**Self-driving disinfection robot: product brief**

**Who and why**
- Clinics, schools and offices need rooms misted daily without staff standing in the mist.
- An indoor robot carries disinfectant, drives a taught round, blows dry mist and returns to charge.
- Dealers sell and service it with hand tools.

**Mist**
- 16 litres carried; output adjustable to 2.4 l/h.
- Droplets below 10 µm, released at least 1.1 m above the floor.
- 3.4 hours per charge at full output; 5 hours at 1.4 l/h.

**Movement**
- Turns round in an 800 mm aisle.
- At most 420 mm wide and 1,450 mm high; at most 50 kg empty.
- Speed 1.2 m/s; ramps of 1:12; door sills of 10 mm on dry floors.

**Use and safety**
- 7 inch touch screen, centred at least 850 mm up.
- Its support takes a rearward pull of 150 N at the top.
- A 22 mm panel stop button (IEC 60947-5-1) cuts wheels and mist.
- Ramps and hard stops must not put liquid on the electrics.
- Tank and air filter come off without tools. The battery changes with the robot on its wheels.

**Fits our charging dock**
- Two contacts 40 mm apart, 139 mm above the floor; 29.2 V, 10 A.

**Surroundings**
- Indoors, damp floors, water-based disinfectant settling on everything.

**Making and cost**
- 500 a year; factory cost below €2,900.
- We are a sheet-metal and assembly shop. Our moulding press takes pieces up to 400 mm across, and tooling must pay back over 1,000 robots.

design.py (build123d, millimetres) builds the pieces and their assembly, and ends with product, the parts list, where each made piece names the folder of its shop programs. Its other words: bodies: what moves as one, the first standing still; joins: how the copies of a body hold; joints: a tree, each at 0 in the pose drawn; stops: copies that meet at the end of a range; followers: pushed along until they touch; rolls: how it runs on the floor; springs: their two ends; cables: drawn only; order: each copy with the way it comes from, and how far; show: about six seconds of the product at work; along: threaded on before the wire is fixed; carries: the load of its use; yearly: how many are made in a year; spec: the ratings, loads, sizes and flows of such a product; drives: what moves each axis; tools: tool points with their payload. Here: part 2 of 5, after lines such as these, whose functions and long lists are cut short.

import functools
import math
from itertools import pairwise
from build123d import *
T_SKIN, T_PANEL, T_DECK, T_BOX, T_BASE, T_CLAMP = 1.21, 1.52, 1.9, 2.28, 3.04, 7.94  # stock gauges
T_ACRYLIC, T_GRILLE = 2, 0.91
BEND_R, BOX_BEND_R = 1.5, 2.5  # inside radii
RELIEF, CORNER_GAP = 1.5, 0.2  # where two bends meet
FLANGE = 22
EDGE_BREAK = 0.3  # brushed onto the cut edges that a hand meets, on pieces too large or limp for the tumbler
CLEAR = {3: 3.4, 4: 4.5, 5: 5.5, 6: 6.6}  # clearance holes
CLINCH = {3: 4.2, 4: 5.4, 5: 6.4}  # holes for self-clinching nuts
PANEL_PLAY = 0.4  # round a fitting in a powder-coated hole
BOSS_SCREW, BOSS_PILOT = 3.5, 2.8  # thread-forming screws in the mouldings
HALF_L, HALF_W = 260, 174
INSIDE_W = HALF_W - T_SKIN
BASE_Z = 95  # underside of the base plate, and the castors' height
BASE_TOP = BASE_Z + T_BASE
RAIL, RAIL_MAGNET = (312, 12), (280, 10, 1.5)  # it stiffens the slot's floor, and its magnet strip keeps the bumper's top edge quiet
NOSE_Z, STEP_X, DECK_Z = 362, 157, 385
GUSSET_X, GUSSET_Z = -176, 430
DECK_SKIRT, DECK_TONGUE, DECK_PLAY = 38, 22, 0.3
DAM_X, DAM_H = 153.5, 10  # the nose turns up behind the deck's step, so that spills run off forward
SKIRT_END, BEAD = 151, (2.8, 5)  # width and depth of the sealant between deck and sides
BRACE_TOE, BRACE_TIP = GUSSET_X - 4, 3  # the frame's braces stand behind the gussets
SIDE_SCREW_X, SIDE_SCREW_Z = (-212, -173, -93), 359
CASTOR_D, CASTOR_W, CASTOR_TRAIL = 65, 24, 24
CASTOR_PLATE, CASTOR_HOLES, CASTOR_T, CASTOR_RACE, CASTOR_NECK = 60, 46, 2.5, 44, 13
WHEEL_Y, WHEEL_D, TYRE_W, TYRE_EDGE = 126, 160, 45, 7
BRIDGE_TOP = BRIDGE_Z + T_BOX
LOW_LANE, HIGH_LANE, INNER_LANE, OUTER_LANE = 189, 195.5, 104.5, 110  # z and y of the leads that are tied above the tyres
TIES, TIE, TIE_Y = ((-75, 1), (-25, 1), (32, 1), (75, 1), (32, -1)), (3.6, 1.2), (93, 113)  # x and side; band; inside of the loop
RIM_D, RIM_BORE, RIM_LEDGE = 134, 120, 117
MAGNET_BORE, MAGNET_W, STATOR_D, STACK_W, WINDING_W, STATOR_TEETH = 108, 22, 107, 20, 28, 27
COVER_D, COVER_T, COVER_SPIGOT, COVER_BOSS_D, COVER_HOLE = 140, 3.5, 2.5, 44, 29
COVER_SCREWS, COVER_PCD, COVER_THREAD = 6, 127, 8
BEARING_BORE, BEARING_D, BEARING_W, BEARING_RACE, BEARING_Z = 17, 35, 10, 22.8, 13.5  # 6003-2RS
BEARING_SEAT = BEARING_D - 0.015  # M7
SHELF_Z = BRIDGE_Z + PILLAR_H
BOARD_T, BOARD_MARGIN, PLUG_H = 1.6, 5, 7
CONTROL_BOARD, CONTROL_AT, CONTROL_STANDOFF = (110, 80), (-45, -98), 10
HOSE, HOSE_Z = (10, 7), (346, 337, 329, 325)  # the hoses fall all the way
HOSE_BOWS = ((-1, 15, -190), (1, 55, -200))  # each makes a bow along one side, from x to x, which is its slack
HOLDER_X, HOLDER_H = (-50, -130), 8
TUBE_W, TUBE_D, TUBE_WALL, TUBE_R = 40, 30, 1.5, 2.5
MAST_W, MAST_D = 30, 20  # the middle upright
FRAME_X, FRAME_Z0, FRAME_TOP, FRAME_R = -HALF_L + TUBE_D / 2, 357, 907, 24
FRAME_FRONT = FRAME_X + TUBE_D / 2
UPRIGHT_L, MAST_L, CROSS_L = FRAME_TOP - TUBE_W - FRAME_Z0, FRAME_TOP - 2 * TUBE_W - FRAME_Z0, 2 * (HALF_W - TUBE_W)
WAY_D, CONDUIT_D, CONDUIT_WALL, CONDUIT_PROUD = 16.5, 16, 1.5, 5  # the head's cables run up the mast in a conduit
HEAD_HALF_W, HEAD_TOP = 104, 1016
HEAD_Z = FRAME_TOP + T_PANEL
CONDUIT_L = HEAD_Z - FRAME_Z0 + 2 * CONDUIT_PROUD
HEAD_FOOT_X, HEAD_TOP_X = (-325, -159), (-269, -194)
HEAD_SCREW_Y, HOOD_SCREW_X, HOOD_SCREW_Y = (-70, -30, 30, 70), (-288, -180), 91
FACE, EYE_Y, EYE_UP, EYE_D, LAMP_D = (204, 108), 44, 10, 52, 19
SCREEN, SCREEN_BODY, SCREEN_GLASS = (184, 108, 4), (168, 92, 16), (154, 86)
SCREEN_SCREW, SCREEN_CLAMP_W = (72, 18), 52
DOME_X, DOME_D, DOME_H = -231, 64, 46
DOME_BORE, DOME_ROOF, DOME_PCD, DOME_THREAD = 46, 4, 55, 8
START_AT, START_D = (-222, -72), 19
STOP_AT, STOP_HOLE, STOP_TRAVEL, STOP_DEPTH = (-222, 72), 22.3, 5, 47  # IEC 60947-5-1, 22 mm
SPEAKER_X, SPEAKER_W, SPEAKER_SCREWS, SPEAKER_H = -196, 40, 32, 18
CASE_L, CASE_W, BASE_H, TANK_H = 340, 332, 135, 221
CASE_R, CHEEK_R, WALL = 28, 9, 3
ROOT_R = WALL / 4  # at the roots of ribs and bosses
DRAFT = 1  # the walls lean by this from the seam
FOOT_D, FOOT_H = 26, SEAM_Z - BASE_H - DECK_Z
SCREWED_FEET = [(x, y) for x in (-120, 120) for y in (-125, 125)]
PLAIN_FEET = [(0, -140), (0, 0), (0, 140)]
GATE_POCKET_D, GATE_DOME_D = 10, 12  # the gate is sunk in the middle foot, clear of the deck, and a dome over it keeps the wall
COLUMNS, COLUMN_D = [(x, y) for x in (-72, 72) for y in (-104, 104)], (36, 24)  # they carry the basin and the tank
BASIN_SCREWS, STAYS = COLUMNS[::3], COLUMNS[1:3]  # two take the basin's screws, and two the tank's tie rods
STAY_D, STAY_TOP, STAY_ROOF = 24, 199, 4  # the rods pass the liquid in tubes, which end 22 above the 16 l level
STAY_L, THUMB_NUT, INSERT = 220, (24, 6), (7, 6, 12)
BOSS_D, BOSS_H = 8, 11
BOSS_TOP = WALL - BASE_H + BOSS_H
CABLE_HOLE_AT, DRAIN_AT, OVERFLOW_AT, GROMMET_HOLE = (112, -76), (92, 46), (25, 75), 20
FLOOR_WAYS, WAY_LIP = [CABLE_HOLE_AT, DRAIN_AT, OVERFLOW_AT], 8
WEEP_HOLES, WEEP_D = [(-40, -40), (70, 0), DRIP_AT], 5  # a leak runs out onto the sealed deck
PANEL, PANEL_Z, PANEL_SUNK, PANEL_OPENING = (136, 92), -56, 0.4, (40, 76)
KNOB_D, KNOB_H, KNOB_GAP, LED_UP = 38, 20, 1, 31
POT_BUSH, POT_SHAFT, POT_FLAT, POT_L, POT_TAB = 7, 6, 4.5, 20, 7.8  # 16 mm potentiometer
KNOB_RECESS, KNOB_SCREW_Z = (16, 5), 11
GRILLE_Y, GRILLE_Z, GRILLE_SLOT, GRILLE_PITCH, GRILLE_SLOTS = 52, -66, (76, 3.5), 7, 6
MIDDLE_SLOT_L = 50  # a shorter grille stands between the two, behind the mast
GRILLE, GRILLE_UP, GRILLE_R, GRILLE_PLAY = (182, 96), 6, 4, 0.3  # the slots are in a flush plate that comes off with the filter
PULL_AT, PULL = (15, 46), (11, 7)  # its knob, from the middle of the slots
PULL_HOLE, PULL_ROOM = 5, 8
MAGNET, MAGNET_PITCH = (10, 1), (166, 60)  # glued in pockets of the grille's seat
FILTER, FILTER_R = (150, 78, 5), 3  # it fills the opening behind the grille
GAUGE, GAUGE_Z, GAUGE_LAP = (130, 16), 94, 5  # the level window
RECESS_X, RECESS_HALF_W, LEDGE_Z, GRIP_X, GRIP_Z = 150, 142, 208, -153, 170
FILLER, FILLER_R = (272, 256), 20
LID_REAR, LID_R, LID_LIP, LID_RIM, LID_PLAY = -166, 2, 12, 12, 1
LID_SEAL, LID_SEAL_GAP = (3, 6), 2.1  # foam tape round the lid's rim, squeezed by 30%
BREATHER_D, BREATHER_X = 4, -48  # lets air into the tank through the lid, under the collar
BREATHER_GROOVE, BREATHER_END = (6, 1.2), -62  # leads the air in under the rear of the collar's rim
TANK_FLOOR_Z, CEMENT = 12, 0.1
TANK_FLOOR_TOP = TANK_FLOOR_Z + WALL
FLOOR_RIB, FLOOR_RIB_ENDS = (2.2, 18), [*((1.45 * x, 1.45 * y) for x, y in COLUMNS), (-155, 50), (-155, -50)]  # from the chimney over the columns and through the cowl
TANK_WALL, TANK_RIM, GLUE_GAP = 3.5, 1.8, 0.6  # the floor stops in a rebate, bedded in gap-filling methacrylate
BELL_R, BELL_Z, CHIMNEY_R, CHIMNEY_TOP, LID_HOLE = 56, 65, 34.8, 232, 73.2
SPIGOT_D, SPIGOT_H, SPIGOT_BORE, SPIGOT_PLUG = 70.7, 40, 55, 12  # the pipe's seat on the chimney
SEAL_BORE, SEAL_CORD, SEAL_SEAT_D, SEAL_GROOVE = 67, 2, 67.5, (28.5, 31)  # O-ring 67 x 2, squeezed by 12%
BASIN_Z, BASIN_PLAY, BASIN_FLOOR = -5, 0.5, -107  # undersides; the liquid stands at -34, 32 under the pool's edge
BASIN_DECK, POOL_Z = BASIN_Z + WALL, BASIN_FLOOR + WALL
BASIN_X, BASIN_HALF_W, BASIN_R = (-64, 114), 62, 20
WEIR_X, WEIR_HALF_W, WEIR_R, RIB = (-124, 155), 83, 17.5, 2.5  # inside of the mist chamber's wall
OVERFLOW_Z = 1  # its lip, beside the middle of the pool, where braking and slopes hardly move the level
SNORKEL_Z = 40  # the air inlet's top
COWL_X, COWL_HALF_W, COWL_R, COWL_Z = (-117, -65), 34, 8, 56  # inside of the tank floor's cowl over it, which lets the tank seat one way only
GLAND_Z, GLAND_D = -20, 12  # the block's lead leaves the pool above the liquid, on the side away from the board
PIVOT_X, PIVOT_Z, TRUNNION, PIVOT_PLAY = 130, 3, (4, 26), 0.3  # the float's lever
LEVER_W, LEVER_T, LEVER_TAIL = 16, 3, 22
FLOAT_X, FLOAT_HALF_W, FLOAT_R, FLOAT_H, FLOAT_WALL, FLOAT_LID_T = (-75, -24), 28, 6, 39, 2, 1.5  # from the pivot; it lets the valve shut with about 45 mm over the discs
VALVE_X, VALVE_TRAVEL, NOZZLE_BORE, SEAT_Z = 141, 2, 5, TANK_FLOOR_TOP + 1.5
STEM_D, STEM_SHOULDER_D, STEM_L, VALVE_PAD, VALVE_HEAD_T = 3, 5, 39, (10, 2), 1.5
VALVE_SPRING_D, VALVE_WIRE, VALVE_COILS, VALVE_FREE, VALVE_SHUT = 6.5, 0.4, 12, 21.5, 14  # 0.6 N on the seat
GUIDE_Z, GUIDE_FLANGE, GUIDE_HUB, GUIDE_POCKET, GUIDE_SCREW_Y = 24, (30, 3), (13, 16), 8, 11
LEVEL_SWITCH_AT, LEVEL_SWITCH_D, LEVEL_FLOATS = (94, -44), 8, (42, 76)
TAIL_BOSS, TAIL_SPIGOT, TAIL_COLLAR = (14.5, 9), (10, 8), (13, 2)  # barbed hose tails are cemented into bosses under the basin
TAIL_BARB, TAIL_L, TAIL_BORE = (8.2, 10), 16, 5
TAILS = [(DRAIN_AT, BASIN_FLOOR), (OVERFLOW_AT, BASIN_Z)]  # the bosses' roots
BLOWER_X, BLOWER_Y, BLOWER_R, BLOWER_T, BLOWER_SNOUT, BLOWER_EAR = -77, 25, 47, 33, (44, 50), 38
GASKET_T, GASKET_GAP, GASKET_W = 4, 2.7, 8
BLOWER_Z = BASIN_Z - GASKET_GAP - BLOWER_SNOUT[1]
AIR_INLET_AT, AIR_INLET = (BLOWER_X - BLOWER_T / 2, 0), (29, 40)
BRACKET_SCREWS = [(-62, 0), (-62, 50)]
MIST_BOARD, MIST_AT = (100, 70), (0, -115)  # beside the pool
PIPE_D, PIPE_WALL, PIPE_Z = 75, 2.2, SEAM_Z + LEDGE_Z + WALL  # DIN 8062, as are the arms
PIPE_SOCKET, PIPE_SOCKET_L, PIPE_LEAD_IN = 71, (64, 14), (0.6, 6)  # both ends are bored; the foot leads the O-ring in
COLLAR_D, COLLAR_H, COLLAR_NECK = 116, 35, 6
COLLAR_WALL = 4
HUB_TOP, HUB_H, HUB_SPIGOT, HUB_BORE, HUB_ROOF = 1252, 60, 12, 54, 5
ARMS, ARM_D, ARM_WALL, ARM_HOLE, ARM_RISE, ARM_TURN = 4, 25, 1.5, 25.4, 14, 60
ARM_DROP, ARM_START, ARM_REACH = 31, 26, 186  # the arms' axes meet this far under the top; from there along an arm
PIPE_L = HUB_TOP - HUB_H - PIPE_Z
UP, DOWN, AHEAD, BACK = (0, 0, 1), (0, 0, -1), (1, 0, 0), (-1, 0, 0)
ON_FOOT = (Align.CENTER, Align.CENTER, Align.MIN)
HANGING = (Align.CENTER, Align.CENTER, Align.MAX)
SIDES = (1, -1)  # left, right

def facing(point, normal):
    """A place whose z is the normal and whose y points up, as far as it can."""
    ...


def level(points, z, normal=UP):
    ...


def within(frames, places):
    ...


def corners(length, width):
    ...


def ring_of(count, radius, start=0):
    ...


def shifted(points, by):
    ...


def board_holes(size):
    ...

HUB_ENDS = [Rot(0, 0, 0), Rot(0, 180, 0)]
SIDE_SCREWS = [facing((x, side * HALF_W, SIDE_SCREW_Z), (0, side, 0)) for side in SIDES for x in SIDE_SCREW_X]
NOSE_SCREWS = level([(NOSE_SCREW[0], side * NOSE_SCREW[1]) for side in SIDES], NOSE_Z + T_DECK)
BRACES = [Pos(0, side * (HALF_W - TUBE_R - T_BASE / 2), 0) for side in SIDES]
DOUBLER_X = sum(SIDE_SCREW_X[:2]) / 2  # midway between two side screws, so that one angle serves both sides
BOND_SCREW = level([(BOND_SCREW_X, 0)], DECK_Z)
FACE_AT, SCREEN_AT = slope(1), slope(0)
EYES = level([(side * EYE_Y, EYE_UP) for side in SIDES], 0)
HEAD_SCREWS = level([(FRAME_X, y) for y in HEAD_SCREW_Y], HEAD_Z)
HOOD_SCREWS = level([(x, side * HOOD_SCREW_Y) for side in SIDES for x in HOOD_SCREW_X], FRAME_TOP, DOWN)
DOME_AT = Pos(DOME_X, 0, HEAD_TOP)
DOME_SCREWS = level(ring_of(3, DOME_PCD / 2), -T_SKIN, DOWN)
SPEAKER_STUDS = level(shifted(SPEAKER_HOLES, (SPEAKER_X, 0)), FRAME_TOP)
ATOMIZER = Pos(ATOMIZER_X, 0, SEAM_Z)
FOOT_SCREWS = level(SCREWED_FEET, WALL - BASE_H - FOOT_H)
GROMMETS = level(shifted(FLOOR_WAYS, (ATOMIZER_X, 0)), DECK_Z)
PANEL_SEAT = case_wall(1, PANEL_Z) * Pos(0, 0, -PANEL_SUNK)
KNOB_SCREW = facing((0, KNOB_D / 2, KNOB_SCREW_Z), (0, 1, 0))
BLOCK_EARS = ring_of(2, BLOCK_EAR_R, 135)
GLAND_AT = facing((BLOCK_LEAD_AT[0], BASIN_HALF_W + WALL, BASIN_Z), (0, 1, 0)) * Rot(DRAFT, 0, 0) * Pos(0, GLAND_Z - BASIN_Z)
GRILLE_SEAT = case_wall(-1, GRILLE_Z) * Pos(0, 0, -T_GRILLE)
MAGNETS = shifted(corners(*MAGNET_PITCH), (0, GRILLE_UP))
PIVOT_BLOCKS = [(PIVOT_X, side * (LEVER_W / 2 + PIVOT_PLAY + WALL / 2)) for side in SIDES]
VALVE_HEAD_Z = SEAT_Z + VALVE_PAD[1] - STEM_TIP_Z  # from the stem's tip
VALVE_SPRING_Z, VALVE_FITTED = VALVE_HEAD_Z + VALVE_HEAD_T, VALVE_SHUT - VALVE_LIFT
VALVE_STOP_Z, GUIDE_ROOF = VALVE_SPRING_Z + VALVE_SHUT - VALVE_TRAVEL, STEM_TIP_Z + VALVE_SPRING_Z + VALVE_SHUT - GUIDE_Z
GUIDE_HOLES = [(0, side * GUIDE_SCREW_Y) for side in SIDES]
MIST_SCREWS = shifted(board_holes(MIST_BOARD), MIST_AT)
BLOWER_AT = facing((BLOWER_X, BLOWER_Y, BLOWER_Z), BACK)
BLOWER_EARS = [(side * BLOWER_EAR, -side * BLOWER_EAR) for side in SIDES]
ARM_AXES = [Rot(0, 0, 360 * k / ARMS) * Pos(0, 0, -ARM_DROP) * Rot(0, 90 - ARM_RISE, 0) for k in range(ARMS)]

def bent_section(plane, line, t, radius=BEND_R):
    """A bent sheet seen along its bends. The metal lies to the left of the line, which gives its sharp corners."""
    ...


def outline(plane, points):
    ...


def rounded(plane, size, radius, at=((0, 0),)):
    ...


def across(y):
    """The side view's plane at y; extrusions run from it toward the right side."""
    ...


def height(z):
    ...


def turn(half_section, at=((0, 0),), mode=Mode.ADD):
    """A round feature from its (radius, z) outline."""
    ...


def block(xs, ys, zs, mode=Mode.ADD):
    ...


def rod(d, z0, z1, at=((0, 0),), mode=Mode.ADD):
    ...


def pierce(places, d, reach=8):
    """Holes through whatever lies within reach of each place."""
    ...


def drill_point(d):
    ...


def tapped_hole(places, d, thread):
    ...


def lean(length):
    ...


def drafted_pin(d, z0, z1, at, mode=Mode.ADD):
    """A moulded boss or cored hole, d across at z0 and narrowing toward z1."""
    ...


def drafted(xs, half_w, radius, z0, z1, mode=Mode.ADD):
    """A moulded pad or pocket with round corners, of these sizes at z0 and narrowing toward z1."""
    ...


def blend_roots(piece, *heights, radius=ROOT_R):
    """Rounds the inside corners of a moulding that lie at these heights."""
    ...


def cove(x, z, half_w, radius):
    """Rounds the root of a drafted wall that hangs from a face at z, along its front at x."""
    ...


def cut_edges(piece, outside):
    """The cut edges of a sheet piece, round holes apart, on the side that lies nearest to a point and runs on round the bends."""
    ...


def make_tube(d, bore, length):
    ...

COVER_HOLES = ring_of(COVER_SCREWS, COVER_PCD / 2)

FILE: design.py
def make_rim():
    r, bore, end, seat = RIM_D / 2, RIM_BORE / 2, TYRE_W / 2, -MAGNET_W / 2
    with BuildPart() as rim:
        turn([(bore + 0.5, -end), (r - 0.5, -end), (r, 0.5 - end), (r, end - 0.5), (r - 0.5, end), (bore + 0.5, end), (bore, end - 0.5),
              (bore, seat), (RIM_LEDGE / 2, seat), (RIM_LEDGE / 2, seat - 4), (bore, seat - 4), (bore, 0.5 - end)])  # the magnets stop on the ledge
        tapped_hole(within(HUB_ENDS, level(COVER_HOLES, end)), 3, COVER_THREAD)
    return rim.part


def make_hub_cover():
    seat, outside, spigot = TYRE_W / 2, TYRE_W / 2 + COVER_T, TYRE_W / 2 - COVER_SPIGOT
    r, spigot_r, boss_r, bore, stop = COVER_D / 2, RIM_BORE / 2 - 0.02, COVER_BOSS_D / 2, BEARING_SEAT / 2, BEARING_Z + BEARING_W
    with BuildPart() as cover:
        turn([(bore + 0.5, BEARING_Z), (boss_r - 0.5, BEARING_Z), (boss_r, BEARING_Z + 0.5), (boss_r, spigot), (spigot_r - 0.5, spigot),
              (spigot_r, spigot + 0.5), (spigot_r, seat), (r, seat), (r, outside - 0.5), (r - 0.5, outside), (COVER_HOLE / 2, outside),
              (COVER_HOLE / 2, stop), (bore, stop), (bore, BEARING_Z + 0.5)])
        with Locations(*level(COVER_HOLES, outside)):
            CounterSinkHole(CLEAR[3] / 2, 6.72 / 2, COVER_T, counter_sink_angle=90)  # ISO 10642 M3
    return cover.part


def make_tyre():
    with BuildPart() as tyre:
        Cylinder(WHEEL_D / 2, TYRE_W)
        fillet(tyre.edges().filter_by(GeomType.CIRCLE), TYRE_EDGE)
        Hole(RIM_D / 2 + 0.05)  # the bond line
    return tyre.part


# ================================================================ deck, rear frame and head
def make_deck(brushed=True):
    zone, half_w = BEND_R + T_DECK, INSIDE_W - DECK_PLAY
    flat_w, tongue = half_w - zone, NOSE_Z + T_DECK
    with BuildPart() as deck:
        channel = [(half_w, DECK_Z - DECK_SKIRT), (half_w, DECK_Z), (-half_w, DECK_Z), (-half_w, DECK_Z - DECK_SKIRT)]
        extrude(bent_section(Plane.YZ.offset(FRAME_FRONT), channel, T_DECK), SKIRT_END - FRAME_FRONT, AHEAD)  # the skirts are welded to the uprights
        riser = (STEP_X, DECK_Z - zone - RELIEF)
        extrude(bent_section(Plane.XZ, [riser, (STEP_X, DECK_Z), (STEP_X - FLANGE, DECK_Z)], T_DECK), flat_w - RELIEF, both=True)
        extrude(bent_section(Plane.XZ, [(STEP_X + DECK_TONGUE, tongue), (STEP_X, tongue), riser], T_DECK), half_w, both=True)  # the tongue laps over the nose
        pierce(SIDE_SCREWS + BOND_SCREW, CLINCH[4])
        pierce(NOSE_SCREWS, CLEAR[4])
        pierce(within([ATOMIZER], FOOT_SCREWS), CLINCH[5])
        pierce(GROMMETS, GROMMET_HOLE)
        if brushed:
            chamfer(cut_edges(deck, (0, 0, DECK_Z)).group_by(Axis.X)[-1], EDGE_BREAK)
    return deck.part


def make_brace():  # it leads an upright's moment into the deck's skirt
    top = GUSSET_Z - BRACE_TIP
    with BuildPart() as brace:
        triangle = [(FRAME_FRONT, DECK_Z), (BRACE_TOE, DECK_Z), (BRACE_TOE, DECK_Z + BRACE_TIP), (FRAME_FRONT + BRACE_TIP, top), (FRAME_FRONT, top)]
        extrude(outline(Plane.XZ, triangle), T_BASE / 2, both=True)
    return brace.part


def make_doubler():  # it doubles the deck and its skirt where an upright is welded on
    skirt, top = INSIDE_W - DECK_PLAY - T_DECK, DECK_Z - T_DECK
    with BuildPart() as doubler:
        angle = [(skirt, DECK_Z - DECK_SKIRT + 3), (skirt, top), (HALF_W - TUBE_W, top)]
        extrude(bent_section(Plane.YZ, angle, T_DECK), DOUBLER_X - FRAME_FRONT, both=True)
        pierce([facing((x - DOUBLER_X, skirt, SIDE_SCREW_Z), (0, 1, 0)) for x in SIDE_SCREW_X[:2]], 9)  # round the skirt's clinch nuts
    return doubler.part


def box_tube(deep, wide, length):
    extrude(rounded(Plane.XY, (deep, wide), TUBE_R), length)
    extrude(rounded(Plane.XY, (deep - 2 * TUBE_WALL, wide - 2 * TUBE_WALL), TUBE_R - TUBE_WALL), length, mode=Mode.SUBTRACT)


def make_upright():
    with BuildPart() as upright:
        box_tube(TUBE_D, TUBE_W, UPRIGHT_L)
        chamfer(upright.faces().sort_by(Axis.Z)[0].outer_wire().edges(), EDGE_BREAK)  # its foot is free; its top is welded
    return upright.part


def make_mast():
    with BuildPart() as mast:
        box_tube(MAST_D, MAST_W, MAST_L)
    return mast.part


def make_cross_tube():
    with BuildPart() as tube:
        box_tube(TUBE_D, TUBE_W, CROSS_L)
        pierce([facing((0, 0, CROSS_L / 2), (0, 1, 0))], WAY_D, TUBE_W)
    return tube.part


def make_conduit():
    return make_tube(CONDUIT_D, CONDUIT_D - 2 * CONDUIT_WALL, CONDUIT_L)


def make_top_bar():  # z from the top of the frame
    half_d, top = TUBE_D / 2, -T_PANEL
    with BuildPart() as bar:
        channel = [(-half_d, top), (-half_d, -TUBE_W), (half_d, -TUBE_W), (half_d, top)]
        extrude(bent_section(Plane.XZ, channel, T_PANEL), HALF_W - T_PANEL, both=True)
        fillet(bar.edges().filter_by(Axis.X).group_by(Axis.Z)[-1], FRAME_R)
        pierce([Pos(0, 0, -TUBE_W)], WAY_D)
    return bar.part


def make_top_cap(brushed=True):
    with BuildPart() as cap:
        arch = [(HALF_W, -TUBE_W), (HALF_W, 0), (-HALF_W, 0), (-HALF_W, -TUBE_W)]
        extrude(bent_section(Plane.YZ, arch, T_PANEL, FRAME_R), TUBE_D / 2, both=True)
        pierce(level([(0, y) for y in HEAD_SCREW_Y], 0), CLINCH[5])
        pierce([Pos()], CONDUIT_D + 0.3)
        if brushed:
            chamfer(cut_edges(cap, (0, HEAD_HALF_W, 0)), EDGE_BREAK)
    return cap.part


HEAD_OUTLINE = [(HEAD_FOOT_X[1], HEAD_Z), (HEAD_TOP_X[1], HEAD_TOP), (HEAD_TOP_X[0], HEAD_TOP), (HEAD_FOOT_X[0], HEAD_Z)]


def make_head_floor():
    with BuildPart() as floor:
        extrude(rounded(height(FRAME_TOP), (HEAD_FOOT_X[1] - HEAD_FOOT_X[0], 2 * HEAD_HALF_W), 2, [(sum(HEAD_FOOT_X) / 2, 0)]), T_PANEL)
        pierce(HEAD_SCREWS, CLEAR[5])
        pierce(HOOD_SCREWS, CLEAR[4])
        pierce([Pos(FRAME_X, 0, HEAD_Z)], WAY_D)
        pierce(SPEAKER_STUDS, 3)
        pierce(level(shifted([(0, 0), *ring_of(6, 7), *ring_of(12, 14)], (SPEAKER_X, 0)), HEAD_Z), 4.5)  # the speaker's grille
    return floor.part


def make_hood(brushed=True):
    ends = [Vector(a) + (Vector(b) - Vector(a)).normalized() for a, b in (HEAD_OUTLINE[:2], HEAD_OUTLINE[:1:-1])]  # its edges clear the floor
    with BuildPart() as hood:
        extrude(bent_section(Plane.XZ, [ends[0], *HEAD_OUTLINE[1:3], ends[1]], T_SKIN), HEAD_HALF_W - T_SKIN, both=True)
        extrude(rounded(Plane(SCREEN_AT), [size + 0.6 for size in SCREEN_BODY], 2), -T_SKIN, mode=Mode.SUBTRACT)
        pierce(within([FACE_AT], EYES), LAMP_D + PANEL_PLAY)
        pierce(level([START_AT], HEAD_TOP), START_D + PANEL_PLAY)
        pierce(level([STOP_AT], HEAD_TOP), STOP_HOLE)
        pierce(within([DOME_AT], DOME_SCREWS), CLEAR[3])
        pierce([DOME_AT], 8)
        if brushed:
            chamfer(cut_edges(hood, (DOME_X, DOME_D, HEAD_TOP)), EDGE_BREAK)
    return hood.part


def make_left_cheek():
    zone = BEND_R + T_SKIN
    x0, x1 = HOOD_SCREW_X[0] - 10, HOOD_SCREW_X[1] + 10
    with BuildPart() as cheek:
        with BuildSketch(across(HEAD_HALF_W)) as wall:
            Polygon(*HEAD_OUTLINE, align=None)
            fillet(wall.vertices().group_by(Axis.Y)[-1], zone)
        extrude(amount=T_SKIN)
        block((x0 - T_SKIN, x1 + T_SKIN), (0, HEAD_HALF_W), (HEAD_Z, HEAD_Z + zone + 1), Mode.SUBTRACT)  # bend reliefs
        foot = [(HEAD_HALF_W - FLANGE, HEAD_Z), (HEAD_HALF_W, HEAD_Z), (HEAD_HALF_W, HEAD_Z + FLANGE)]
        extrude(bent_section(Plane.YZ.offset(x0), foot, T_SKIN), x1 - x0, AHEAD)
        pierce(HOOD_SCREWS, CLINCH[4])
    return cheek.part


def make_right_cheek():
    with BuildPart() as cheek:
        add(make_left_cheek().mirror(Plane.XZ))
    return cheek.part


def make_face_plate():
    with BuildPart() as face:
        extrude(rounded(Plane.XY, FACE, 3), T_ACRYLIC)
        pierce(EYES, LAMP_D + PANEL_PLAY)
    return face.part


def make_eye_ring():
    return make_tube(EYE_D, LAMP_D + PANEL_PLAY, T_ACRYLIC)


SCREEN_CLAMP_HOLES = [(SCREEN_SCREW[0], side * SCREEN_SCREW[1]) for side in SIDES]


def make_screen_clamp():  # in the screen's coordinates
    back, knee = -SCREEN_BODY[2], SCREEN_BODY[0] / 2 + 2
    with BuildPart() as clamp:
        joggle = [(knee + 12, -T_SKIN), (knee, -T_SKIN), (knee, back), (SCREEN_SCREW[0] - 8, back)]
        extrude(bent_section(Plane.XZ, joggle, T_SKIN), SCREEN_CLAMP_W / 2, both=True)
        pierce(level(SCREEN_CLAMP_HOLES, back), CLEAR[3])
    return clamp.part


def make_antenna_dome():
    with BuildPart() as dome:
        Cylinder(DOME_D / 2, DOME_H, align=ON_FOOT)
        fillet(dome.edges().group_by(Axis.Z)[-1], 2)
        rod(DOME_BORE, 0, DOME_H - DOME_ROOF, mode=Mode.SUBTRACT)
        tapped_hole(within(DOME_SCREWS, [Pos(0, 0, -T_SKIN)]), 3, DOME_THREAD)
    return dome.part


# ================================================================ atomizer
@functools.cache
def casing(reach, inset=0):
    """The tank (reach up from the seam) or the base (reach down) as a solid; with an inset, the room inside it."""
    with BuildPart() as case:
        with BuildSketch():
            Rectangle(CASE_L - 2 * inset, CASE_W - 2 * inset)
        extrude(amount=abs(reach) - inset, taper=DRAFT)
        fillet([edge for edge in case.edges().filter_by(Axis.Y) if abs(edge.center().Z) > 1], CASE_R - inset)
        faces = case.faces().sort_by(Axis.Y)
        fillet([edge for cheek in (faces[0], faces[-1]) for edge in cheek.edges() if abs(edge.center().Z) > 1], CHEEK_R - inset)
    return case.part if reach > 0 else case.part.mirror(Plane.XY)


def make_atomizer_base():
    floor, inside, sole = -BASE_H, WALL - BASE_H, -BASE_H - FOOT_H
    wide, narrow = (d / 2 for d in COLUMN_D)
    with BuildPart() as base:
        add(casing(-BASE_H))
        add(casing(-BASE_H, WALL), mode=Mode.SUBTRACT)
        drafted_pin(FOOT_D, floor, sole, SCREWED_FEET + PLAIN_FEET)
        drafted_pin(FOOT_D - 2 * WALL, inside, sole + WALL, SCREWED_FEET + PLAIN_FEET, Mode.SUBTRACT)
        pierce(FOOT_SCREWS, CLEAR[5])
        turn([(0, inside), (wide, inside), (narrow, BASIN_Z), (0, BASIN_Z)], COLUMNS)
        turn([(0, floor), (wide - WALL, floor), (narrow - WALL, BASIN_Z - WALL), (0, BASIN_Z - WALL)], COLUMNS, Mode.SUBTRACT)
        drafted_pin(BOSS_D, BASIN_Z - WALL, BASIN_Z - 14, BASIN_SCREWS)
        drafted_pin(BOSS_PILOT + 0.2, BASIN_Z, BASIN_Z - 12, BASIN_SCREWS, Mode.SUBTRACT)
        drafted_pin(2 * INSERT[0], BASIN_Z - WALL, BASIN_Z - INSERT[2] - 4, STAYS)
        rod(INSERT[0], BASIN_Z, BASIN_Z - INSERT[2] - 1.5, STAYS, Mode.SUBTRACT)
        drafted_pin(BOSS_D, inside, BOSS_TOP, MIST_SCREWS + BRACKET_SCREWS)
        drafted_pin(BOSS_PILOT + 0.2, BOSS_TOP, inside - 1.4, MIST_SCREWS + BRACKET_SCREWS, Mode.SUBTRACT)
        drafted_pin(GROMMET_HOLE + 4, inside, inside + WAY_LIP, FLOOR_WAYS)  # raised lips keep drips out of the chassis
        drafted_pin(GROMMET_HOLE, floor, inside + WAY_LIP, FLOOR_WAYS, Mode.SUBTRACT)
        blend_roots(base, sole + WALL, floor, inside, BASIN_Z - WALL)
        for d, z, mode in ((GATE_DOME_D, sole + WALL, Mode.ADD), (GATE_POCKET_D, sole, Mode.SUBTRACT)):
            turn([(0, z), (d / 2, z), (0, z + drill_point(d))], mode=mode)
        pierce(level(WEEP_HOLES, inside), WEEP_D)
        extrude(rounded(Plane(PANEL_SEAT), [size + 0.4 for size in PANEL], 4), WALL, AHEAD, mode=Mode.SUBTRACT)
        extrude(rounded(Plane(PANEL_SEAT), PANEL_OPENING, 6), 2 * WALL, BACK, mode=Mode.SUBTRACT)
        extrude(rounded(Plane(GRILLE_SEAT), [size + 2 * GRILLE_PLAY for size in GRILLE], GRILLE_R, [(0, GRILLE_UP)]), WALL, BACK, mode=Mode.SUBTRACT)
        with BuildSketch(Plane(GRILLE_SEAT)):
            RectangleRounded(*FILTER[:2], FILTER_R)
            with Locations(PULL_AT):
                Circle(PULL_ROOM / 2)
        extrude(amount=WALL, dir=AHEAD, mode=Mode.SUBTRACT)
        with BuildSketch(Plane(GRILLE_SEAT)):
            with Locations(*MAGNETS):
                Circle(MAGNET[0] / 2 + CEMENT)
        extrude(amount=MAGNET[1], dir=AHEAD, mode=Mode.SUBTRACT)
    return base.part


def make_filter_grille(brushed=True):
    with BuildPart() as grille:
        extrude(rounded(Plane.XY, GRILLE, GRILLE_R, [(0, GRILLE_UP)]), T_GRILLE)
        with BuildSketch():
            with Locations(*[(side * GRILLE_Y, 0) for side in SIDES]):
                with GridLocations(GRILLE_PITCH, 0, GRILLE_SLOTS, 1):
                    SlotOverall(*GRILLE_SLOT, rotation=90)
            with Locations((0, (MIDDLE_SLOT_L - GRILLE_SLOT[0]) / 2)):
                with GridLocations(GRILLE_PITCH, 0, GRILLE_SLOTS, 1):
                    SlotOverall(MIDDLE_SLOT_L, GRILLE_SLOT[1], rotation=90)
            with Locations(PULL_AT):
                Circle(PULL_HOLE / 2)
        extrude(amount=T_GRILLE, mode=Mode.SUBTRACT)
        if brushed:
            chamfer(grille.faces().filter_by(Plane.XY).edges().filter_by(lambda edge: not edge.is_closed), EDGE_BREAK)
    return grille.part


def snorkel(grow, z0, mode=Mode.ADD):
    extrude(rounded(height(z0), [size + 2 * grow for size in AIR_INLET], 3 + grow, [AIR_INLET_AT]), SNORKEL_Z - z0, taper=DRAFT, mode=mode)

def make_basin(drilled=True):
    deck, weir = BASIN_DECK, TANK_FLOOR_Z - GASKET_GAP
    half_l, half_w = (size / 2 - 2 * WALL - BASIN_PLAY for size in (CASE_L, CASE_W))
    notch = TRUNNION[0] + PIVOT_PLAY
    with BuildPart() as basin:
        drafted((-half_l, half_l), half_w, 8, BASIN_Z, TANK_FLOOR_Z - 1)  # its rim locates the tank
        drafted((RIB - half_l, half_l - RIB), half_w - RIB, 8 - RIB, TANK_FLOOR_Z - 1, deck, Mode.SUBTRACT)
        drafted((WEIR_X[0] - RIB, WEIR_X[1] + RIB), WEIR_HALF_W + RIB, WEIR_R + RIB, deck, weir)  # this wall closes the mist chamber
        drafted(WEIR_X, WEIR_HALF_W, WEIR_R, weir, deck, Mode.SUBTRACT)
        drafted((BASIN_X[0] - WALL, BASIN_X[1] + WALL), BASIN_HALF_W + WALL, BASIN_R + WALL, BASIN_Z, BASIN_FLOOR)
        drafted(BASIN_X, BASIN_HALF_W, BASIN_R, deck, POOL_Z, Mode.SUBTRACT)
        snorkel(RIB, deck)
        snorkel(0, BASIN_Z, Mode.SUBTRACT)
        drafted_pin(COLUMN_D[1], deck, TANK_FLOOR_Z, COLUMNS)  # the tank stands on these collars, which keep spills off the screws
        drafted_pin(COLUMN_D[1] - 2 * WALL, TANK_FLOOR_Z, deck, COLUMNS, Mode.SUBTRACT)
        drafted_pin(BOSS_D, POOL_Z, POOL_Z + BOSS_H, BLOCK_EARS)
        drafted_pin(BOSS_PILOT + 0.2, POOL_Z + BOSS_H, POOL_Z + 0.5, BLOCK_EARS, Mode.SUBTRACT)
        for at, root in TAILS:
            drafted_pin(TAIL_BOSS[0], root, root - TAIL_BOSS[1], [at])
        drafted_pin(HOSE[0], deck, OVERFLOW_Z, [OVERFLOW_AT])
        blend_roots(basin, BASIN_FLOOR, POOL_Z, BASIN_Z, deck)
        extrude(rounded(height(deck), (3 * TRUNNION[0], WALL), 1, PIVOT_BLOCKS), PIVOT_Z + TRUNNION[0] / 2 - deck, taper=DRAFT)
        with BuildSketch(Plane.XZ):  # the float's trunnions lie in these notches
            with Locations((PIVOT_X, PIVOT_Z + notch / 2)):
                SlotOverall(2 * notch, notch, rotation=90)
        extrude(amount=TRUNNION[1] / 2, both=True, mode=Mode.SUBTRACT)
        for (at, root), lip in zip(TAILS, (POOL_Z, OVERFLOW_Z)):
            mouth = root - TAIL_BOSS[1]
            drafted_pin(TAIL_BORE + 0.8, lip, mouth, [at], Mode.SUBTRACT)
            drafted_pin(TAIL_SPIGOT[0] + 4 * CEMENT, mouth, mouth + TAIL_SPIGOT[1], [at], Mode.SUBTRACT)
        pierce(level([LEVEL_SWITCH_AT], POOL_Z), LEVEL_SWITCH_D + 0.3)
        pierce(level(BASIN_SCREWS, deck), BOSS_SCREW + 0.5)
        pierce(level(STAYS, deck), CLEAR[6])
        if drilled:
            pierce([GLAND_AT], GLAND_D + 0.2)
    return basin.part


def float_cup(inset, mode=Mode.ADD):
    drafted((FLOAT_X[0] + inset, FLOAT_X[1] - inset), FLOAT_HALF_W - inset, FLOAT_R - inset, 0, inset - FLOAT_H, mode)


def make_float():  # from its pivot; as the level falls, its weight lifts the valve with the lever's tail
    with BuildPart() as cup:
        float_cup(0)
        block((FLOAT_X[1] - FLOAT_WALL / 2, LEVER_TAIL), (-LEVER_W / 2, LEVER_W / 2), (-LEVER_T, 0))
        Cylinder(TRUNNION[0] / 2, TRUNNION[1], rotation=(90, 0, 0))
        float_cup(FLOAT_WALL, Mode.SUBTRACT)
        blend_roots(cup, FLOAT_WALL - FLOAT_H, -LEVER_T)
    return cup.part


def make_float_lid():
    with BuildPart() as lid:
        extrude(rounded(Plane.XY, (FLOAT_X[1] - FLOAT_X[0], 2 * FLOAT_HALF_W), FLOAT_R, [(sum(FLOAT_X) / 2, 0)]), FLOAT_LID_T)
    return lid.part


def make_valve_stem():  # z from its tip
    with BuildPart() as stem:
        with Locations((0, 0, STEM_D / 2)):
            Sphere(STEM_D / 2, arc_size2=0, align=None)
        rod(STEM_D, STEM_D / 2, STEM_L)
        chamfer(stem.edges().group_by(Axis.Z)[-1], 0.4)
        rod(VALVE_PAD[0], VALVE_HEAD_Z, VALVE_SPRING_Z)
        rod(STEM_SHOULDER_D, VALVE_SPRING_Z, VALVE_STOP_Z)
    return stem.part


def make_valve_spring():
    return make_tube(VALVE_SPRING_D, VALVE_SPRING_D - 2 * VALVE_WIRE, VALVE_FITTED)


def make_valve_guide():
    with BuildPart() as guide:
        rod(GUIDE_FLANGE[0], 0, GUIDE_FLANGE[1])
        rod(GUIDE_HUB[0], 0, GUIDE_HUB[1])
        rod(GUIDE_POCKET, 0, GUIDE_ROOF, mode=Mode.SUBTRACT)  # the spring's seat
        Hole((STEM_D + 0.1) / 2)
        pierce(level(GUIDE_HOLES, 0), BOSS_SCREW + 0.3)
    return guide.part


def make_valve_pad():
    return make_tube(VALVE_PAD[0], STEM_D, VALVE_PAD[1])


def make_chamber_gasket():
    middle = [(sum(WEIR_X) / 2, 0)]
    with BuildPart() as gasket:
        for grow, mode in (((RIB + GASKET_W) / 2, Mode.ADD), ((RIB - GASKET_W) / 2, Mode.SUBTRACT)):
            extrude(rounded(Plane.XY, (WEIR_X[1] - WEIR_X[0] + 2 * grow, 2 * (WEIR_HALF_W + grow)), WEIR_R + grow, middle), -GASKET_T, mode=mode)
    return gasket.part


def make_blower_bracket():
    half_w = BLOWER_EAR + 9
    with BuildPart() as bracket:
        angle = [(BLOWER_X, BLOWER_Z + half_w), (BLOWER_X, BOSS_TOP), (BRACKET_SCREWS[0][0] + 8, BOSS_TOP)]
        extrude(bent_section(across(BLOWER_Y), angle, T_SKIN), half_w, both=True)
        pierce(within([BLOWER_AT], level(BLOWER_EARS, 0)), CLINCH[4])
        pierce(level(BRACKET_SCREWS, BOSS_TOP), BOSS_SCREW + 0.5)
    return bracket.part


def make_blower_gasket():
    with BuildPart() as gasket:
        extrude(rounded(Plane.XY, [size + 10 for size in AIR_INLET], 4), -GASKET_T)
        extrude(rounded(Plane.XY, AIR_INLET, 3), -GASKET_T, mode=Mode.SUBTRACT)
    return gasket.part


def make_air_filter():
    with BuildPart() as pad:
        extrude(rounded(Plane.XY, FILTER, FILTER_R), -FILTER[2])
    return pad.part


def make_control_plate():
    with BuildPart() as plate:
        extrude(rounded(Plane.XY, PANEL, 4), T_ACRYLIC)
        Hole((POT_BUSH + 0.3) / 2)
        pierce([Pos(POT_TAB, 0)], 3)
        pierce([Pos(0, LED_UP)], 5.1)
    return plate.part


KNOB_BORE_DEPTH = POT_L - T_ACRYLIC - KNOB_GAP - 1


def make_knob():
    with BuildPart() as knob:
        Cylinder(KNOB_D / 2, KNOB_H, align=ON_FOOT)
        fillet(knob.edges().group_by(Axis.Z)[-1], 3)
        rod(KNOB_RECESS[0], 0, KNOB_RECESS[1], mode=Mode.SUBTRACT)
        rod(POT_SHAFT + 0.1, 0, KNOB_BORE_DEPTH + 1.5, mode=Mode.SUBTRACT)
        with Locations(KNOB_SCREW):
            Cylinder(4 / 2, KNOB_D / 2 - 2, align=HANGING, mode=Mode.SUBTRACT)
    return knob.part


def lid_seat(grow):
    """The lid's recess and, at the rear, the notch for the fingers."""
    for front, floor in ((RECESS_X, LEDGE_Z), (GRIP_X, GRIP_Z)):
        with BuildPart(mode=Mode.PRIVATE) as seat:
            drafted((front - CASE_L - 40, front + grow), RECESS_HALF_W + grow, LID_R + 0.5 + grow, TANK_H + 1, floor - grow)
            fillet(seat.edges().group_by(Axis.Z)[0], ROOT_R + grow)
        add(seat.part, mode=Mode.SUBTRACT)


def filler(grow, z0, z1, mode=Mode.ADD):
    """The filler's outline, so much larger."""
    drafted((-FILLER[0] / 2 - grow, FILLER[0] / 2 + grow), FILLER[1] / 2 + grow, FILLER_R + grow, z0, z1, mode)


def floor_outline(inset, top, mode=Mode.ADD):
    """From the seam up, so far inside the tank's outer face."""
    drafted((inset - CASE_L / 2, CASE_L / 2 - inset), CASE_W / 2 - inset, CHEEK_R - inset, 0, top, mode)


def make_tank():
    under_ledge = LEDGE_Z - WALL
    with BuildPart() as room:
        add(casing(TANK_H, TANK_WALL))
        lid_seat(WALL)
        fillet([edge for edge in room.edges().filter_by(Axis.X).group_by(Axis.Z)[-1] if abs(edge.center().Y) < RECESS_HALF_W + WALL], ROOT_R)
    with BuildPart() as tank:
        add(casing(TANK_H))
        lid_seat(0)
        add(room.part, mode=Mode.SUBTRACT)
        cove(GRIP_X + WALL - lean(TANK_H + 1 - under_ledge), under_ledge, RECESS_HALF_W - LID_R - 0.5, TANK_WALL / 2)
        floor_outline(TANK_RIM, TANK_FLOOR_TOP, Mode.SUBTRACT)
        filler(WALL, LEDGE_Z, LEDGE_Z - LID_RIM)  # the lid seals in this collar
        filler(0, LEDGE_Z, LEDGE_Z - LID_RIM, Mode.SUBTRACT)
        for z, radius in ((LEDGE_Z, 2), (under_ledge, ROOT_R)):
            ledge = tank.faces().filter_by(Plane.XY).filter_by_position(Axis.Z, z - 0.01, z + 0.01)[0]
            fillet(ledge.inner_wires().edges(), radius)
        with BuildSketch(Plane.YZ.offset(CASE_L / 2)):
            with Locations((0, GAUGE_Z)):
                SlotOverall(*GAUGE, rotation=90)
        extrude(amount=-3 * WALL, mode=Mode.SUBTRACT)
    return tank.part


def cowl(grow, mode=Mode.ADD):
    drafted((COWL_X[0] - grow, COWL_X[1] + grow), COWL_HALF_W + grow, COWL_R + grow, TANK_FLOOR_Z, COWL_Z + grow, mode)


def make_tank_floor():  # with the mist chimney and the valve's seat
    top, foot_r, nozzle_r = TANK_FLOOR_TOP, CHIMNEY_R + lean(CHIMNEY_TOP - BELL_Z), NOZZLE_BORE / 2
    valve, bosses = [(VALVE_X, 0)], shifted(GUIDE_HOLES, (VALVE_X, 0))
    with BuildPart() as floor:
        floor_outline(TANK_RIM + GLUE_GAP, top)
        floor_outline(2 * WALL, TANK_FLOOR_Z, Mode.SUBTRACT)
        turn([(0, top), (BELL_R + 2, top), (foot_r, BELL_Z), (CHIMNEY_R, CHIMNEY_TOP), (0, CHIMNEY_TOP)])
        cowl(WALL)
        drafted_pin(STAY_D, TANK_FLOOR_Z, STAY_TOP, STAYS)
        drafted_pin(BOSS_D, top, GUIDE_Z, bosses)
        turn([(0, top), (nozzle_r + 2, top), (nozzle_r + 0.8, SEAT_Z), (0, SEAT_Z)], valve)
        blend_roots(floor, top)
        for end in FLOOR_RIB_ENDS:
            with BuildSketch(height(top)):
                SlotCenterPoint(Vector(end) / 2, end, FLOOR_RIB[0])
            extrude(amount=FLOOR_RIB[1], taper=DRAFT)
        turn([(0, TANK_FLOOR_Z), (BELL_R, TANK_FLOOR_Z), (foot_r - WALL, BELL_Z - 1), (CHIMNEY_R - WALL, CHIMNEY_TOP), (0, CHIMNEY_TOP)], mode=Mode.SUBTRACT)
        cowl(0, Mode.SUBTRACT)
        drafted_pin(STAY_D - 2 * WALL, TANK_FLOOR_Z, STAY_TOP - STAY_ROOF, STAYS, Mode.SUBTRACT)
        drafted_pin(TRUNNION[0], TANK_FLOOR_Z, PIVOT_Z + TRUNNION[0] / 2 + PIVOT_PLAY, PIVOT_BLOCKS)  # these pegs keep the float in its notches
        blend_roots(floor, TANK_FLOOR_Z, COWL_Z, STAY_TOP - STAY_ROOF)
        drafted_pin(BOSS_PILOT + 0.2, GUIDE_Z, top, bosses, Mode.SUBTRACT)
        drafted_pin(NOZZLE_BORE + 0.2, TANK_FLOOR_Z, SEAT_Z, valve, Mode.SUBTRACT)
        pierce(level(STAYS, STAY_TOP), CLEAR[6])
    return floor.part


SPIGOT_PLUG_D = 2 * (CHIMNEY_R - WALL - CEMENT)


def make_pipe_spigot():  # z from the chimney's top
    r, plug_r, bore = SPIGOT_D / 2, SPIGOT_PLUG_D / 2, SPIGOT_BORE / 2
    with BuildPart() as spigot:
        turn([(bore, -SPIGOT_PLUG), (plug_r - 0.8, -SPIGOT_PLUG), (plug_r, 0.8 - SPIGOT_PLUG), (plug_r, 0), (r, 0), (r, SPIGOT_H - 3), (r - 1.5, SPIGOT_H), (bore, SPIGOT_H)])
        turn([(SEAL_SEAT_D / 2, SEAL_GROOVE[0]), (r, SEAL_GROOVE[0]), (r, SEAL_GROOVE[1]), (SEAL_SEAT_D / 2, SEAL_GROOVE[1])], mode=Mode.SUBTRACT)
    return spigot.part


def make_level_window():
    with BuildPart() as window:
        with BuildSketch():
            SlotOverall(*(size + 2 * GAUGE_LAP for size in GAUGE), rotation=90)
        extrude(amount=-T_ACRYLIC)
    return window.part


def make_lid():  # z from its underside
    lip_half_w, lip_r = RECESS_HALF_W - LID_PLAY - LID_R, 1
    with BuildPart() as lid:
        drafted((LID_REAR, RECESS_X - LID_PLAY), RECESS_HALF_W - LID_PLAY, LID_R, 0, WALL)
        fillet(lid.edges().group_by(Axis.Z)[-1], 0.8)
        filler(-LID_SEAL_GAP, 0, -LID_RIM)
        filler(-LID_SEAL_GAP - 2, -LID_RIM, 0, Mode.SUBTRACT)
        drafted_pin(LID_HOLE + 4.5, 0, -LID_RIM, [(0, 0)])
        blend_roots(lid, 0)
        drafted((LID_REAR, LID_REAR + WALL), lip_half_w, lip_r, 0, -LID_LIP)
        cove(LID_REAR + WALL, 0, lip_half_w - lip_r, WALL / 2)
        drafted_pin(LID_HOLE, -LID_RIM, WALL, [(0, 0)], Mode.SUBTRACT)
        drafted((BREATHER_END, BREATHER_X + BREATHER_D), BREATHER_GROOVE[0] / 2, BREATHER_D / 2, WALL, WALL - BREATHER_GROOVE[1], Mode.SUBTRACT)
        drafted_pin(BREATHER_D, WALL, 0, [(BREATHER_X, 0)], Mode.SUBTRACT)
    return lid.part


def make_board(size):
    with BuildPart() as board:
        extrude(rounded(Plane.XY, size, 3), BOARD_T)
        pierce(level(board_holes(size), 0), BOARD_HOLE[size])
    return board.part


BOARD_HOLE = {CONTROL_BOARD: 3.2, MIST_BOARD: 3.7}


def make_control_board():
    return make_board(CONTROL_BOARD)


def make_mist_board():
    return make_board(MIST_BOARD)


# ================================================================ mist pipe
def make_collar():
    r, neck, knee = COLLAR_D / 2, PIPE_D / 2 + CEMENT, COLLAR_H - COLLAR_NECK
    with BuildPart() as collar:
        turn([(r - COLLAR_WALL, 0), (r, 0), (r - lean(3), 3), (neck + WALL, knee + 1), (neck + WALL - 0.5, COLLAR_H), (neck, COLLAR_H),
              (neck + 0.1, knee - 1.5), (r - COLLAR_WALL - 0.1, 2)])
        blend_roots(collar, 2, knee + 1, radius=WALL)
    return collar.part


def make_pipe():
    socket_r = PIPE_SOCKET / 2
    with BuildPart() as pipe:
        add(make_tube(PIPE_D, PIPE_D - 2 * PIPE_WALL, PIPE_L))
        turn([(0, 0), (socket_r + PIPE_LEAD_IN[0], 0), (socket_r, PIPE_LEAD_IN[1]), (socket_r, PIPE_SOCKET_L[0]), (0, PIPE_SOCKET_L[0])], mode=Mode.SUBTRACT)
        rod(PIPE_SOCKET, PIPE_L - PIPE_SOCKET_L[1], PIPE_L, mode=Mode.SUBTRACT)
    return pipe.part


def make_outlet_hub():  # z from its top
    r, spigot_r, end = PIPE_D / 2, PIPE_SOCKET / 2 - CEMENT, -HUB_H - HUB_SPIGOT
    with BuildPart() as hub:
        turn([(0, 0), (r, 0), (r, -HUB_H), (spigot_r, -HUB_H), (spigot_r, end + 1), (spigot_r - 1, end), (HUB_BORE / 2, end), (HUB_BORE / 2, -HUB_ROOF), (0, -HUB_ROOF)])
        fillet(hub.edges().group_by(Axis.Z)[-1], 3)
        with Locations(*ARM_AXES):
            Cylinder(ARM_HOLE / 2, PIPE_D, align=ON_FOOT, mode=Mode.SUBTRACT)
    return hub.part


def make_outlet_arm():
    return make_tube(ARM_D, ARM_D - 2 * ARM_WALL, ARM_REACH - ARM_START)


# ================================================================ bought parts
SCREW_HEADS = {"ISO7380": {3: (5.7, 1.65), 4: (7.6, 2.2), 5: (9.5, 2.75), 6: (10.5, 3.3), 8: (14, 4.4)},
               "ISO4762": {3: (5.5, 3), 4: (7, 4), 6: (10, 6)}, "TAPPING": {3.5: (6.6, 2.9)}}
KEY_SIZE = {3: 2, 3.5: 2, 4: 2.5, 5: 3, 6: 4, 8: 5}


def hexagon(flats, z0, z1, mode=Mode.ADD):
    with BuildSketch(height(z0)) as plan:
        RegularPolygon(flats / 2, 6, major_radius=False)
    extrude(plan.sketch, z1 - z0, mode=mode)


@functools.cache
def make_screw(standard, d, length):
    head_d, head_h = SCREW_HEADS[standard][d]
    crown = {"ISO7380": (0.5, 0.2), "ISO4762": (0.9, 0.9), "TAPPING": (0.55, 0.45)}[standard]
    tip = (0.1 * d, 0.8 * d) if standard == "TAPPING" else (0.38 * d, 0.12 * d)
    with BuildPart() as screw:
        with BuildSketch(Plane.XZ):
            with BuildLine():
                rim, top = (head_d / 2, crown[1] * head_h), (crown[0] * head_d / 2, head_h)
                Polyline(top, (0, head_h), (0, -length), (tip[0], -length), (d / 2, tip[1] - length), (d / 2, 0), (head_d / 2, 0), rim)
                RadiusArc(top, rim, 0.7 * head_d)
            make_face()
        revolve(axis=Axis.Z)
        hexagon(KEY_SIZE[d], 0.4 * head_h, head_h, Mode.SUBTRACT)
    return screw.part


def make_countersunk_screw(length):  # ISO 10642 M3
    with BuildPart() as screw:
        turn([(0, 0), (3.36, 0), (1.5, -1.86), (1.5, 0.3 - length), (1.2, -length), (0, -length)])
        hexagon(KEY_SIZE[3], -1.1, 0, Mode.SUBTRACT)
    return screw.part


def make_set_screw(length):  # ISO 4026 M4
    with BuildPart() as screw:
        turn([(0, 0), (2, 0), (2, 0.5 - length), (1.5, -length), (0, -length)])
        hexagon(2, -2.5, 0, Mode.SUBTRACT)
    return screw.part


def make_nut(d, flats, tall):
    with BuildPart() as nut:
        hexagon(flats, 0, tall)
        Hole(d / 2)
    return nut.part


@functools.cache
def make_lock_nut(d):  # ISO 10511
    flats, steel, tall = {3: (5.5, 2.4, 4), 4: (7, 3.2, 5), 6: (10, 5.2, 7)}[d]
    with BuildPart() as nut:
        hexagon(flats, 0, steel)
        turn([(0, steel), (0.47 * flats, steel), (0.4 * flats, tall), (0, tall)])
        Hole(d / 2)
    return nut.part


@functools.cache
def make_clinch_nut(d):
    body_d, body_h = {4: (7.9, 2), 5: (8.7, 2)}[d]
    with BuildPart() as nut:
        rod(body_d, 0, body_h)
        rod(CLINCH[d], -0.9, 0)
        Hole(d / 2)
    return nut.part


def make_insert():
    with BuildPart() as insert:
        rod(INSERT[0], -INSERT[2], 0)
        Hole(INSERT[1] / 2)
    return insert.part


def make_tie_rod():  # M6
    with BuildPart() as tie:
        rod(6, -STAY_L, 0)
        chamfer(tie.edges().group_by(Axis.Z)[0], 0.6)
    return tie.part


def make_thumb_nut():  # M6
    d, tall = THUMB_NUT
    with BuildPart() as nut:
        rod(d, 1, tall)
        with PolarLocations(d / 2, 30):
            Box(0.9, 0.9, tall, rotation=(0, 0, 45), align=ON_FOOT, mode=Mode.SUBTRACT)  # knurl
        rod(d / 2, 0, 1)
        Hole(6 / 2)
    return nut.part


def make_stud(d, length):
    with BuildPart() as stud:
        turn([(0, 0), (d / 2, 0), (d / 2, length - 0.5), (d / 2 - 0.5, length), (0, length)])
    return stud.part


LEG_L, LEG_THREAD = SHELF_Z - BASE_TOP, 12


def make_shelf_leg():  # M5 hexagon standoff, tapped at both ends
    with BuildPart() as leg:
        hexagon(8, 0, LEG_L)
        for z in (0, LEG_L - LEG_THREAD):
            rod(5, z, z + LEG_THREAD, mode=Mode.SUBTRACT)
    return leg.part


def make_cable_tie():  # round the bridge's edge and the leads beside it
    (wide, thick), low = TIE, LOW_LANE - 3
    loop, middle = (TIE_Y[1] - TIE_Y[0], BRIDGE_TOP - low), [(sum(TIE_Y) / 2, (BRIDGE_TOP + low) / 2)]
    with BuildPart() as tie:
        extrude(rounded(Plane.YZ, [size + 2 * thick for size in loop], 1 + thick, middle), wide / 2, both=True)
        extrude(rounded(Plane.YZ, loop, 1, middle), wide / 2, both=True, mode=Mode.SUBTRACT)
        block((-3, 3), (TIE_Y[0] + 5, TIE_Y[0] + 11), (low - 4.5, low))  # the ratchet's head
    return tie.part


HOSE_TAILS = [ATOMIZER * Pos(*at, root - TAIL_BOSS[1]) for at, root in TAILS]  # drain, overflow
HOSE_TOPS = within(HOSE_TAILS, [Pos(0, 0, -TAIL_COLLAR[1])])
HOSE_END = BASE_Z + 11
HOSE_HOLDERS = [facing((x, side * INSIDE_W, HOSE_Z[1] + (HOSE_Z[2] - HOSE_Z[1]) * (x - x0) / (x1 - x0)), (0, -side, 0)) for side, x0, x1 in HOSE_BOWS for x in HOLDER_X]


def make_hose_tail():  # z from its collar's seat; the clip sits between collar and barb
    r, barb_r, barb = HOSE[1] / 2, TAIL_BARB[0] / 2, -TAIL_BARB[1]
    with BuildPart() as tail:
        rod(TAIL_SPIGOT[0], 0, TAIL_SPIGOT[1] - 0.5)
        chamfer(tail.edges().group_by(Axis.Z)[-1], 0.5)
        rod(TAIL_COLLAR[0], -TAIL_COLLAR[1], 0)
        turn([(0, 0), (r, 0), (r, barb), (barb_r, barb), (r - 0.3, -TAIL_L), (0, -TAIL_L)])
        Hole(TAIL_BORE / 2)
    return tail.part


def make_hose(k, outlet):
    """From a tail under the basin, through the deck, in a bow along the shell's side, and down to a barb in the base plate."""
    top, (side, x0, x1) = HOSE_TOPS[k].position, HOSE_BOWS[k]
    plan = [(top.X, top.Y), *((x, side * (INSIDE_W - HOLDER_H)) for x in (x0, x1)), outlet]
    with BuildPart() as hose:
        with BuildLine() as run:
            FilletPolyline(top, *((*spot, z) for spot, z in zip(plan, HOSE_Z)), (*outlet, HOSE_END), radius=3 * HOSE[0])
        with BuildSketch(Plane(top, z_dir=DOWN)):
            Circle(HOSE[0] / 2)
            Circle(HOSE[1] / 2, mode=Mode.SUBTRACT)
        sweep(path=run.wire())
    return hose.part


def make_hose_holder():  # an open clip on an adhesive foot
    r = HOSE[0] / 2
    with BuildPart() as holder:
        extrude(rounded(Plane.XY, (20, 16), 2), HOLDER_H - r - 0.8)
        with BuildSketch(Plane.YZ):
            with Locations((0, HOLDER_H)):
                Circle(r + 1.2)
                Circle(r, mode=Mode.SUBTRACT)
                Rectangle(1.6 * r, 2 * r, align=(Align.CENTER, Align.MIN), mode=Mode.SUBTRACT)
        extrude(amount=4, both=True)
    return holder.part


def make_hose_clip():  # a spring band, opened by its ears
    r = HOSE[0] / 2
    with BuildPart() as clip:
        rod(2 * r + 1.2, -3, 3)
        for side in SIDES:
            block((-r - 5, 1 - r), (side * 2, side * 2.7), (-2, 2))
        rod(2 * r - 0.3, -3, 3, mode=Mode.SUBTRACT)
    return clip.part


def make_grommet(bore, at=((0, 0),), hole=GROMMET_HOLE, panel=T_DECK):  # its conical lip is pushed through from above
    r = hole / 2
    with BuildPart() as grommet:
        rod(hole + 5, 0, 2)
        fillet(grommet.edges().filter_by(GeomType.CIRCLE), 0.8)
        turn([(0, 0), (r, 0), (r, -panel), (r + 0.7, -panel), (r - 1, -5), (0, -5)])
        pierce(level(at, 0), bore)
    return grommet.part


def make_hose_grommet():  # only the tip of its thin cone touches the hose, which slides through easily
    r, room = HOSE[0] / 2, HOSE[0] / 2 + 2.5
    with BuildPart() as grommet:
        add(make_grommet(2 * room))
        turn([(room, 2), (room + 1, 2), (r + 0.7, 6), (r - 0.1, 6)])
    return grommet.part


def make_grille_knob():
    (d, tall), r = PULL, PULL_HOLE / 2
    with BuildPart() as knob:
        turn([(0, tall), (d / 2, tall), (d / 2, tall - 2.5), (r + 1, tall - 3.5), (r + 1, 1.5), (r + 2, 0), (0, 0)])
        fillet(knob.edges().group_by(Axis.Z)[-1], 1)
        turn([(0, 0), (r, 0), (r, -T_GRILLE), (r + 0.8, -T_GRILLE), (r - 0.5, -T_GRILLE - 3), (0, -T_GRILLE - 3)])
    return knob.part


def make_grille_magnet():
    with BuildPart() as magnet:
        rod(MAGNET[0], -MAGNET[1], 0)
    return magnet.part


def make_bumper_magnet():
    with BuildPart() as tape:
        Box(*RAIL_MAGNET, align=ON_FOOT)
    return tape.part


def make_deck_seal():  # one bead: down each gusset, along the gutter, into the corner's relief and across the nose's dam
    (wide, deep), post, zone = BEAD, FRAME_FRONT + 0.5, BEND_R + T_DECK
    edge = [(post, GUSSET_Z), (GUSSET_X, DECK_Z), (SKIRT_END, DECK_Z)]
    corner = DECK_PLAY + zone + RELIEF
    with BuildPart() as bead:
        extrude(outline(across(INSIDE_W), [*((x, z - deep) for x, z in edge), *edge[::-1]]), wide)
        with BuildSketch(across(INSIDE_W)) as plug:
            Polygon((SKIRT_END, NOSE_Z + DAM_H), (STEP_X - T_DECK, NOSE_Z + DAM_H), (STEP_X - T_DECK, DECK_Z - zone - RELIEF),
                    (STEP_X, DECK_Z - zone - RELIEF), (STEP_X, DECK_Z), (SKIRT_END, DECK_Z), align=None)
            fillet([v for v in plug.vertices() if (v.X, v.Y) == (STEP_X, DECK_Z)], zone)
        extrude(amount=corner)
        add([make_deck(), BRACES[0] * make_brace()], mode=Mode.SUBTRACT)
        mirror(about=Plane.XZ)
        block((DAM_X, STEP_X - T_DECK), (-INSIDE_W, INSIDE_W), (NOSE_Z + DAM_H - deep, NOSE_Z + DAM_H))
    return bead.part


def make_lid_seal():  # in the lid's coordinates
    top = (LID_SEAL[1] - LID_RIM) / 2
    rim = lean(top) - LID_SEAL_GAP
    with BuildPart() as seal:
        filler(rim + LID_SEAL[0], top, top - LID_SEAL[1])
        filler(rim, top, top - LID_SEAL[1], Mode.SUBTRACT)
    return seal.part


def make_o_ring():
    with BuildPart() as ring:
        Torus(SEAL_BORE / 2 + SEAL_CORD / 2, SEAL_CORD / 2)
    return ring.part


def make_castor_plate():
    with BuildPart() as plate:
        extrude(rounded(Plane.XY, (CASTOR_PLATE, CASTOR_PLATE), 6), -CASTOR_T)
        pierce(level(corners(CASTOR_HOLES, CASTOR_HOLES), 0), 6.5)
        crown = CASTOR_NECK + CASTOR_T
        turn([(0, -CASTOR_T), (17, -CASTOR_T), (20, -7.5), (5, -7.5), (5, -crown - 0.1), (8, -crown - 0.1), (6, -crown - 3), (0, -crown - 3)])  # upper race and king pin
    return plate.part


CASTOR_AXLE = Pos(-CASTOR_TRAIL, 0, CASTOR_D / 2 - BASE_Z) * Rot(90, 0, 0)


def make_castor_fork():
    inside, axle = CASTOR_W / 2 + 1.5, CASTOR_AXLE.position
    outside = inside + CASTOR_T
    with BuildPart() as fork:
        extrude(bent_section(Plane.YZ, [(outside, -BASE_Z), (outside, -CASTOR_NECK), (-outside, -CASTOR_NECK), (-outside, -BASE_Z)], CASTOR_T, 3), CASTOR_D, both=True)
        with BuildSketch(Plane.XZ):
            Polygon((CASTOR_RACE / 2, -CASTOR_NECK), (-CASTOR_RACE / 2, -CASTOR_NECK), (axle.X - 10, axle.Z), (axle.X + 8, axle.Z - 6), (CASTOR_RACE / 2, -CASTOR_NECK - 12), align=None)
            with Locations((axle.X, axle.Z)):
                Circle(10.5)
        extrude(amount=CASTOR_D, both=True, mode=Mode.INTERSECT)
        turn([(0, -CASTOR_NECK), (CASTOR_RACE / 2, -CASTOR_NECK), (20, -7.6), (0, -7.6)])  # lower race
        rod(10.2, -CASTOR_NECK - CASTOR_T, 0, mode=Mode.SUBTRACT)
        with Locations(CASTOR_AXLE):
            Cylinder(4, 2 * outside)
            with Locations((0, 0, outside), (0, 0, -outside)):
                Cylinder(6, 2)  # the axle's riveted heads
    return fork.part


def make_castor_hub():
    r, side = CASTOR_D / 2 - 7, CASTOR_W / 2
    with BuildPart() as hub:
        half = [(4.05, side + 1.3), (9, side + 1.3), (10, 5), (r - 4, 5), (r - 3, side), (r, side)]
        turn(half + [(x, -z) for x, z in reversed(half)])
    return hub.part
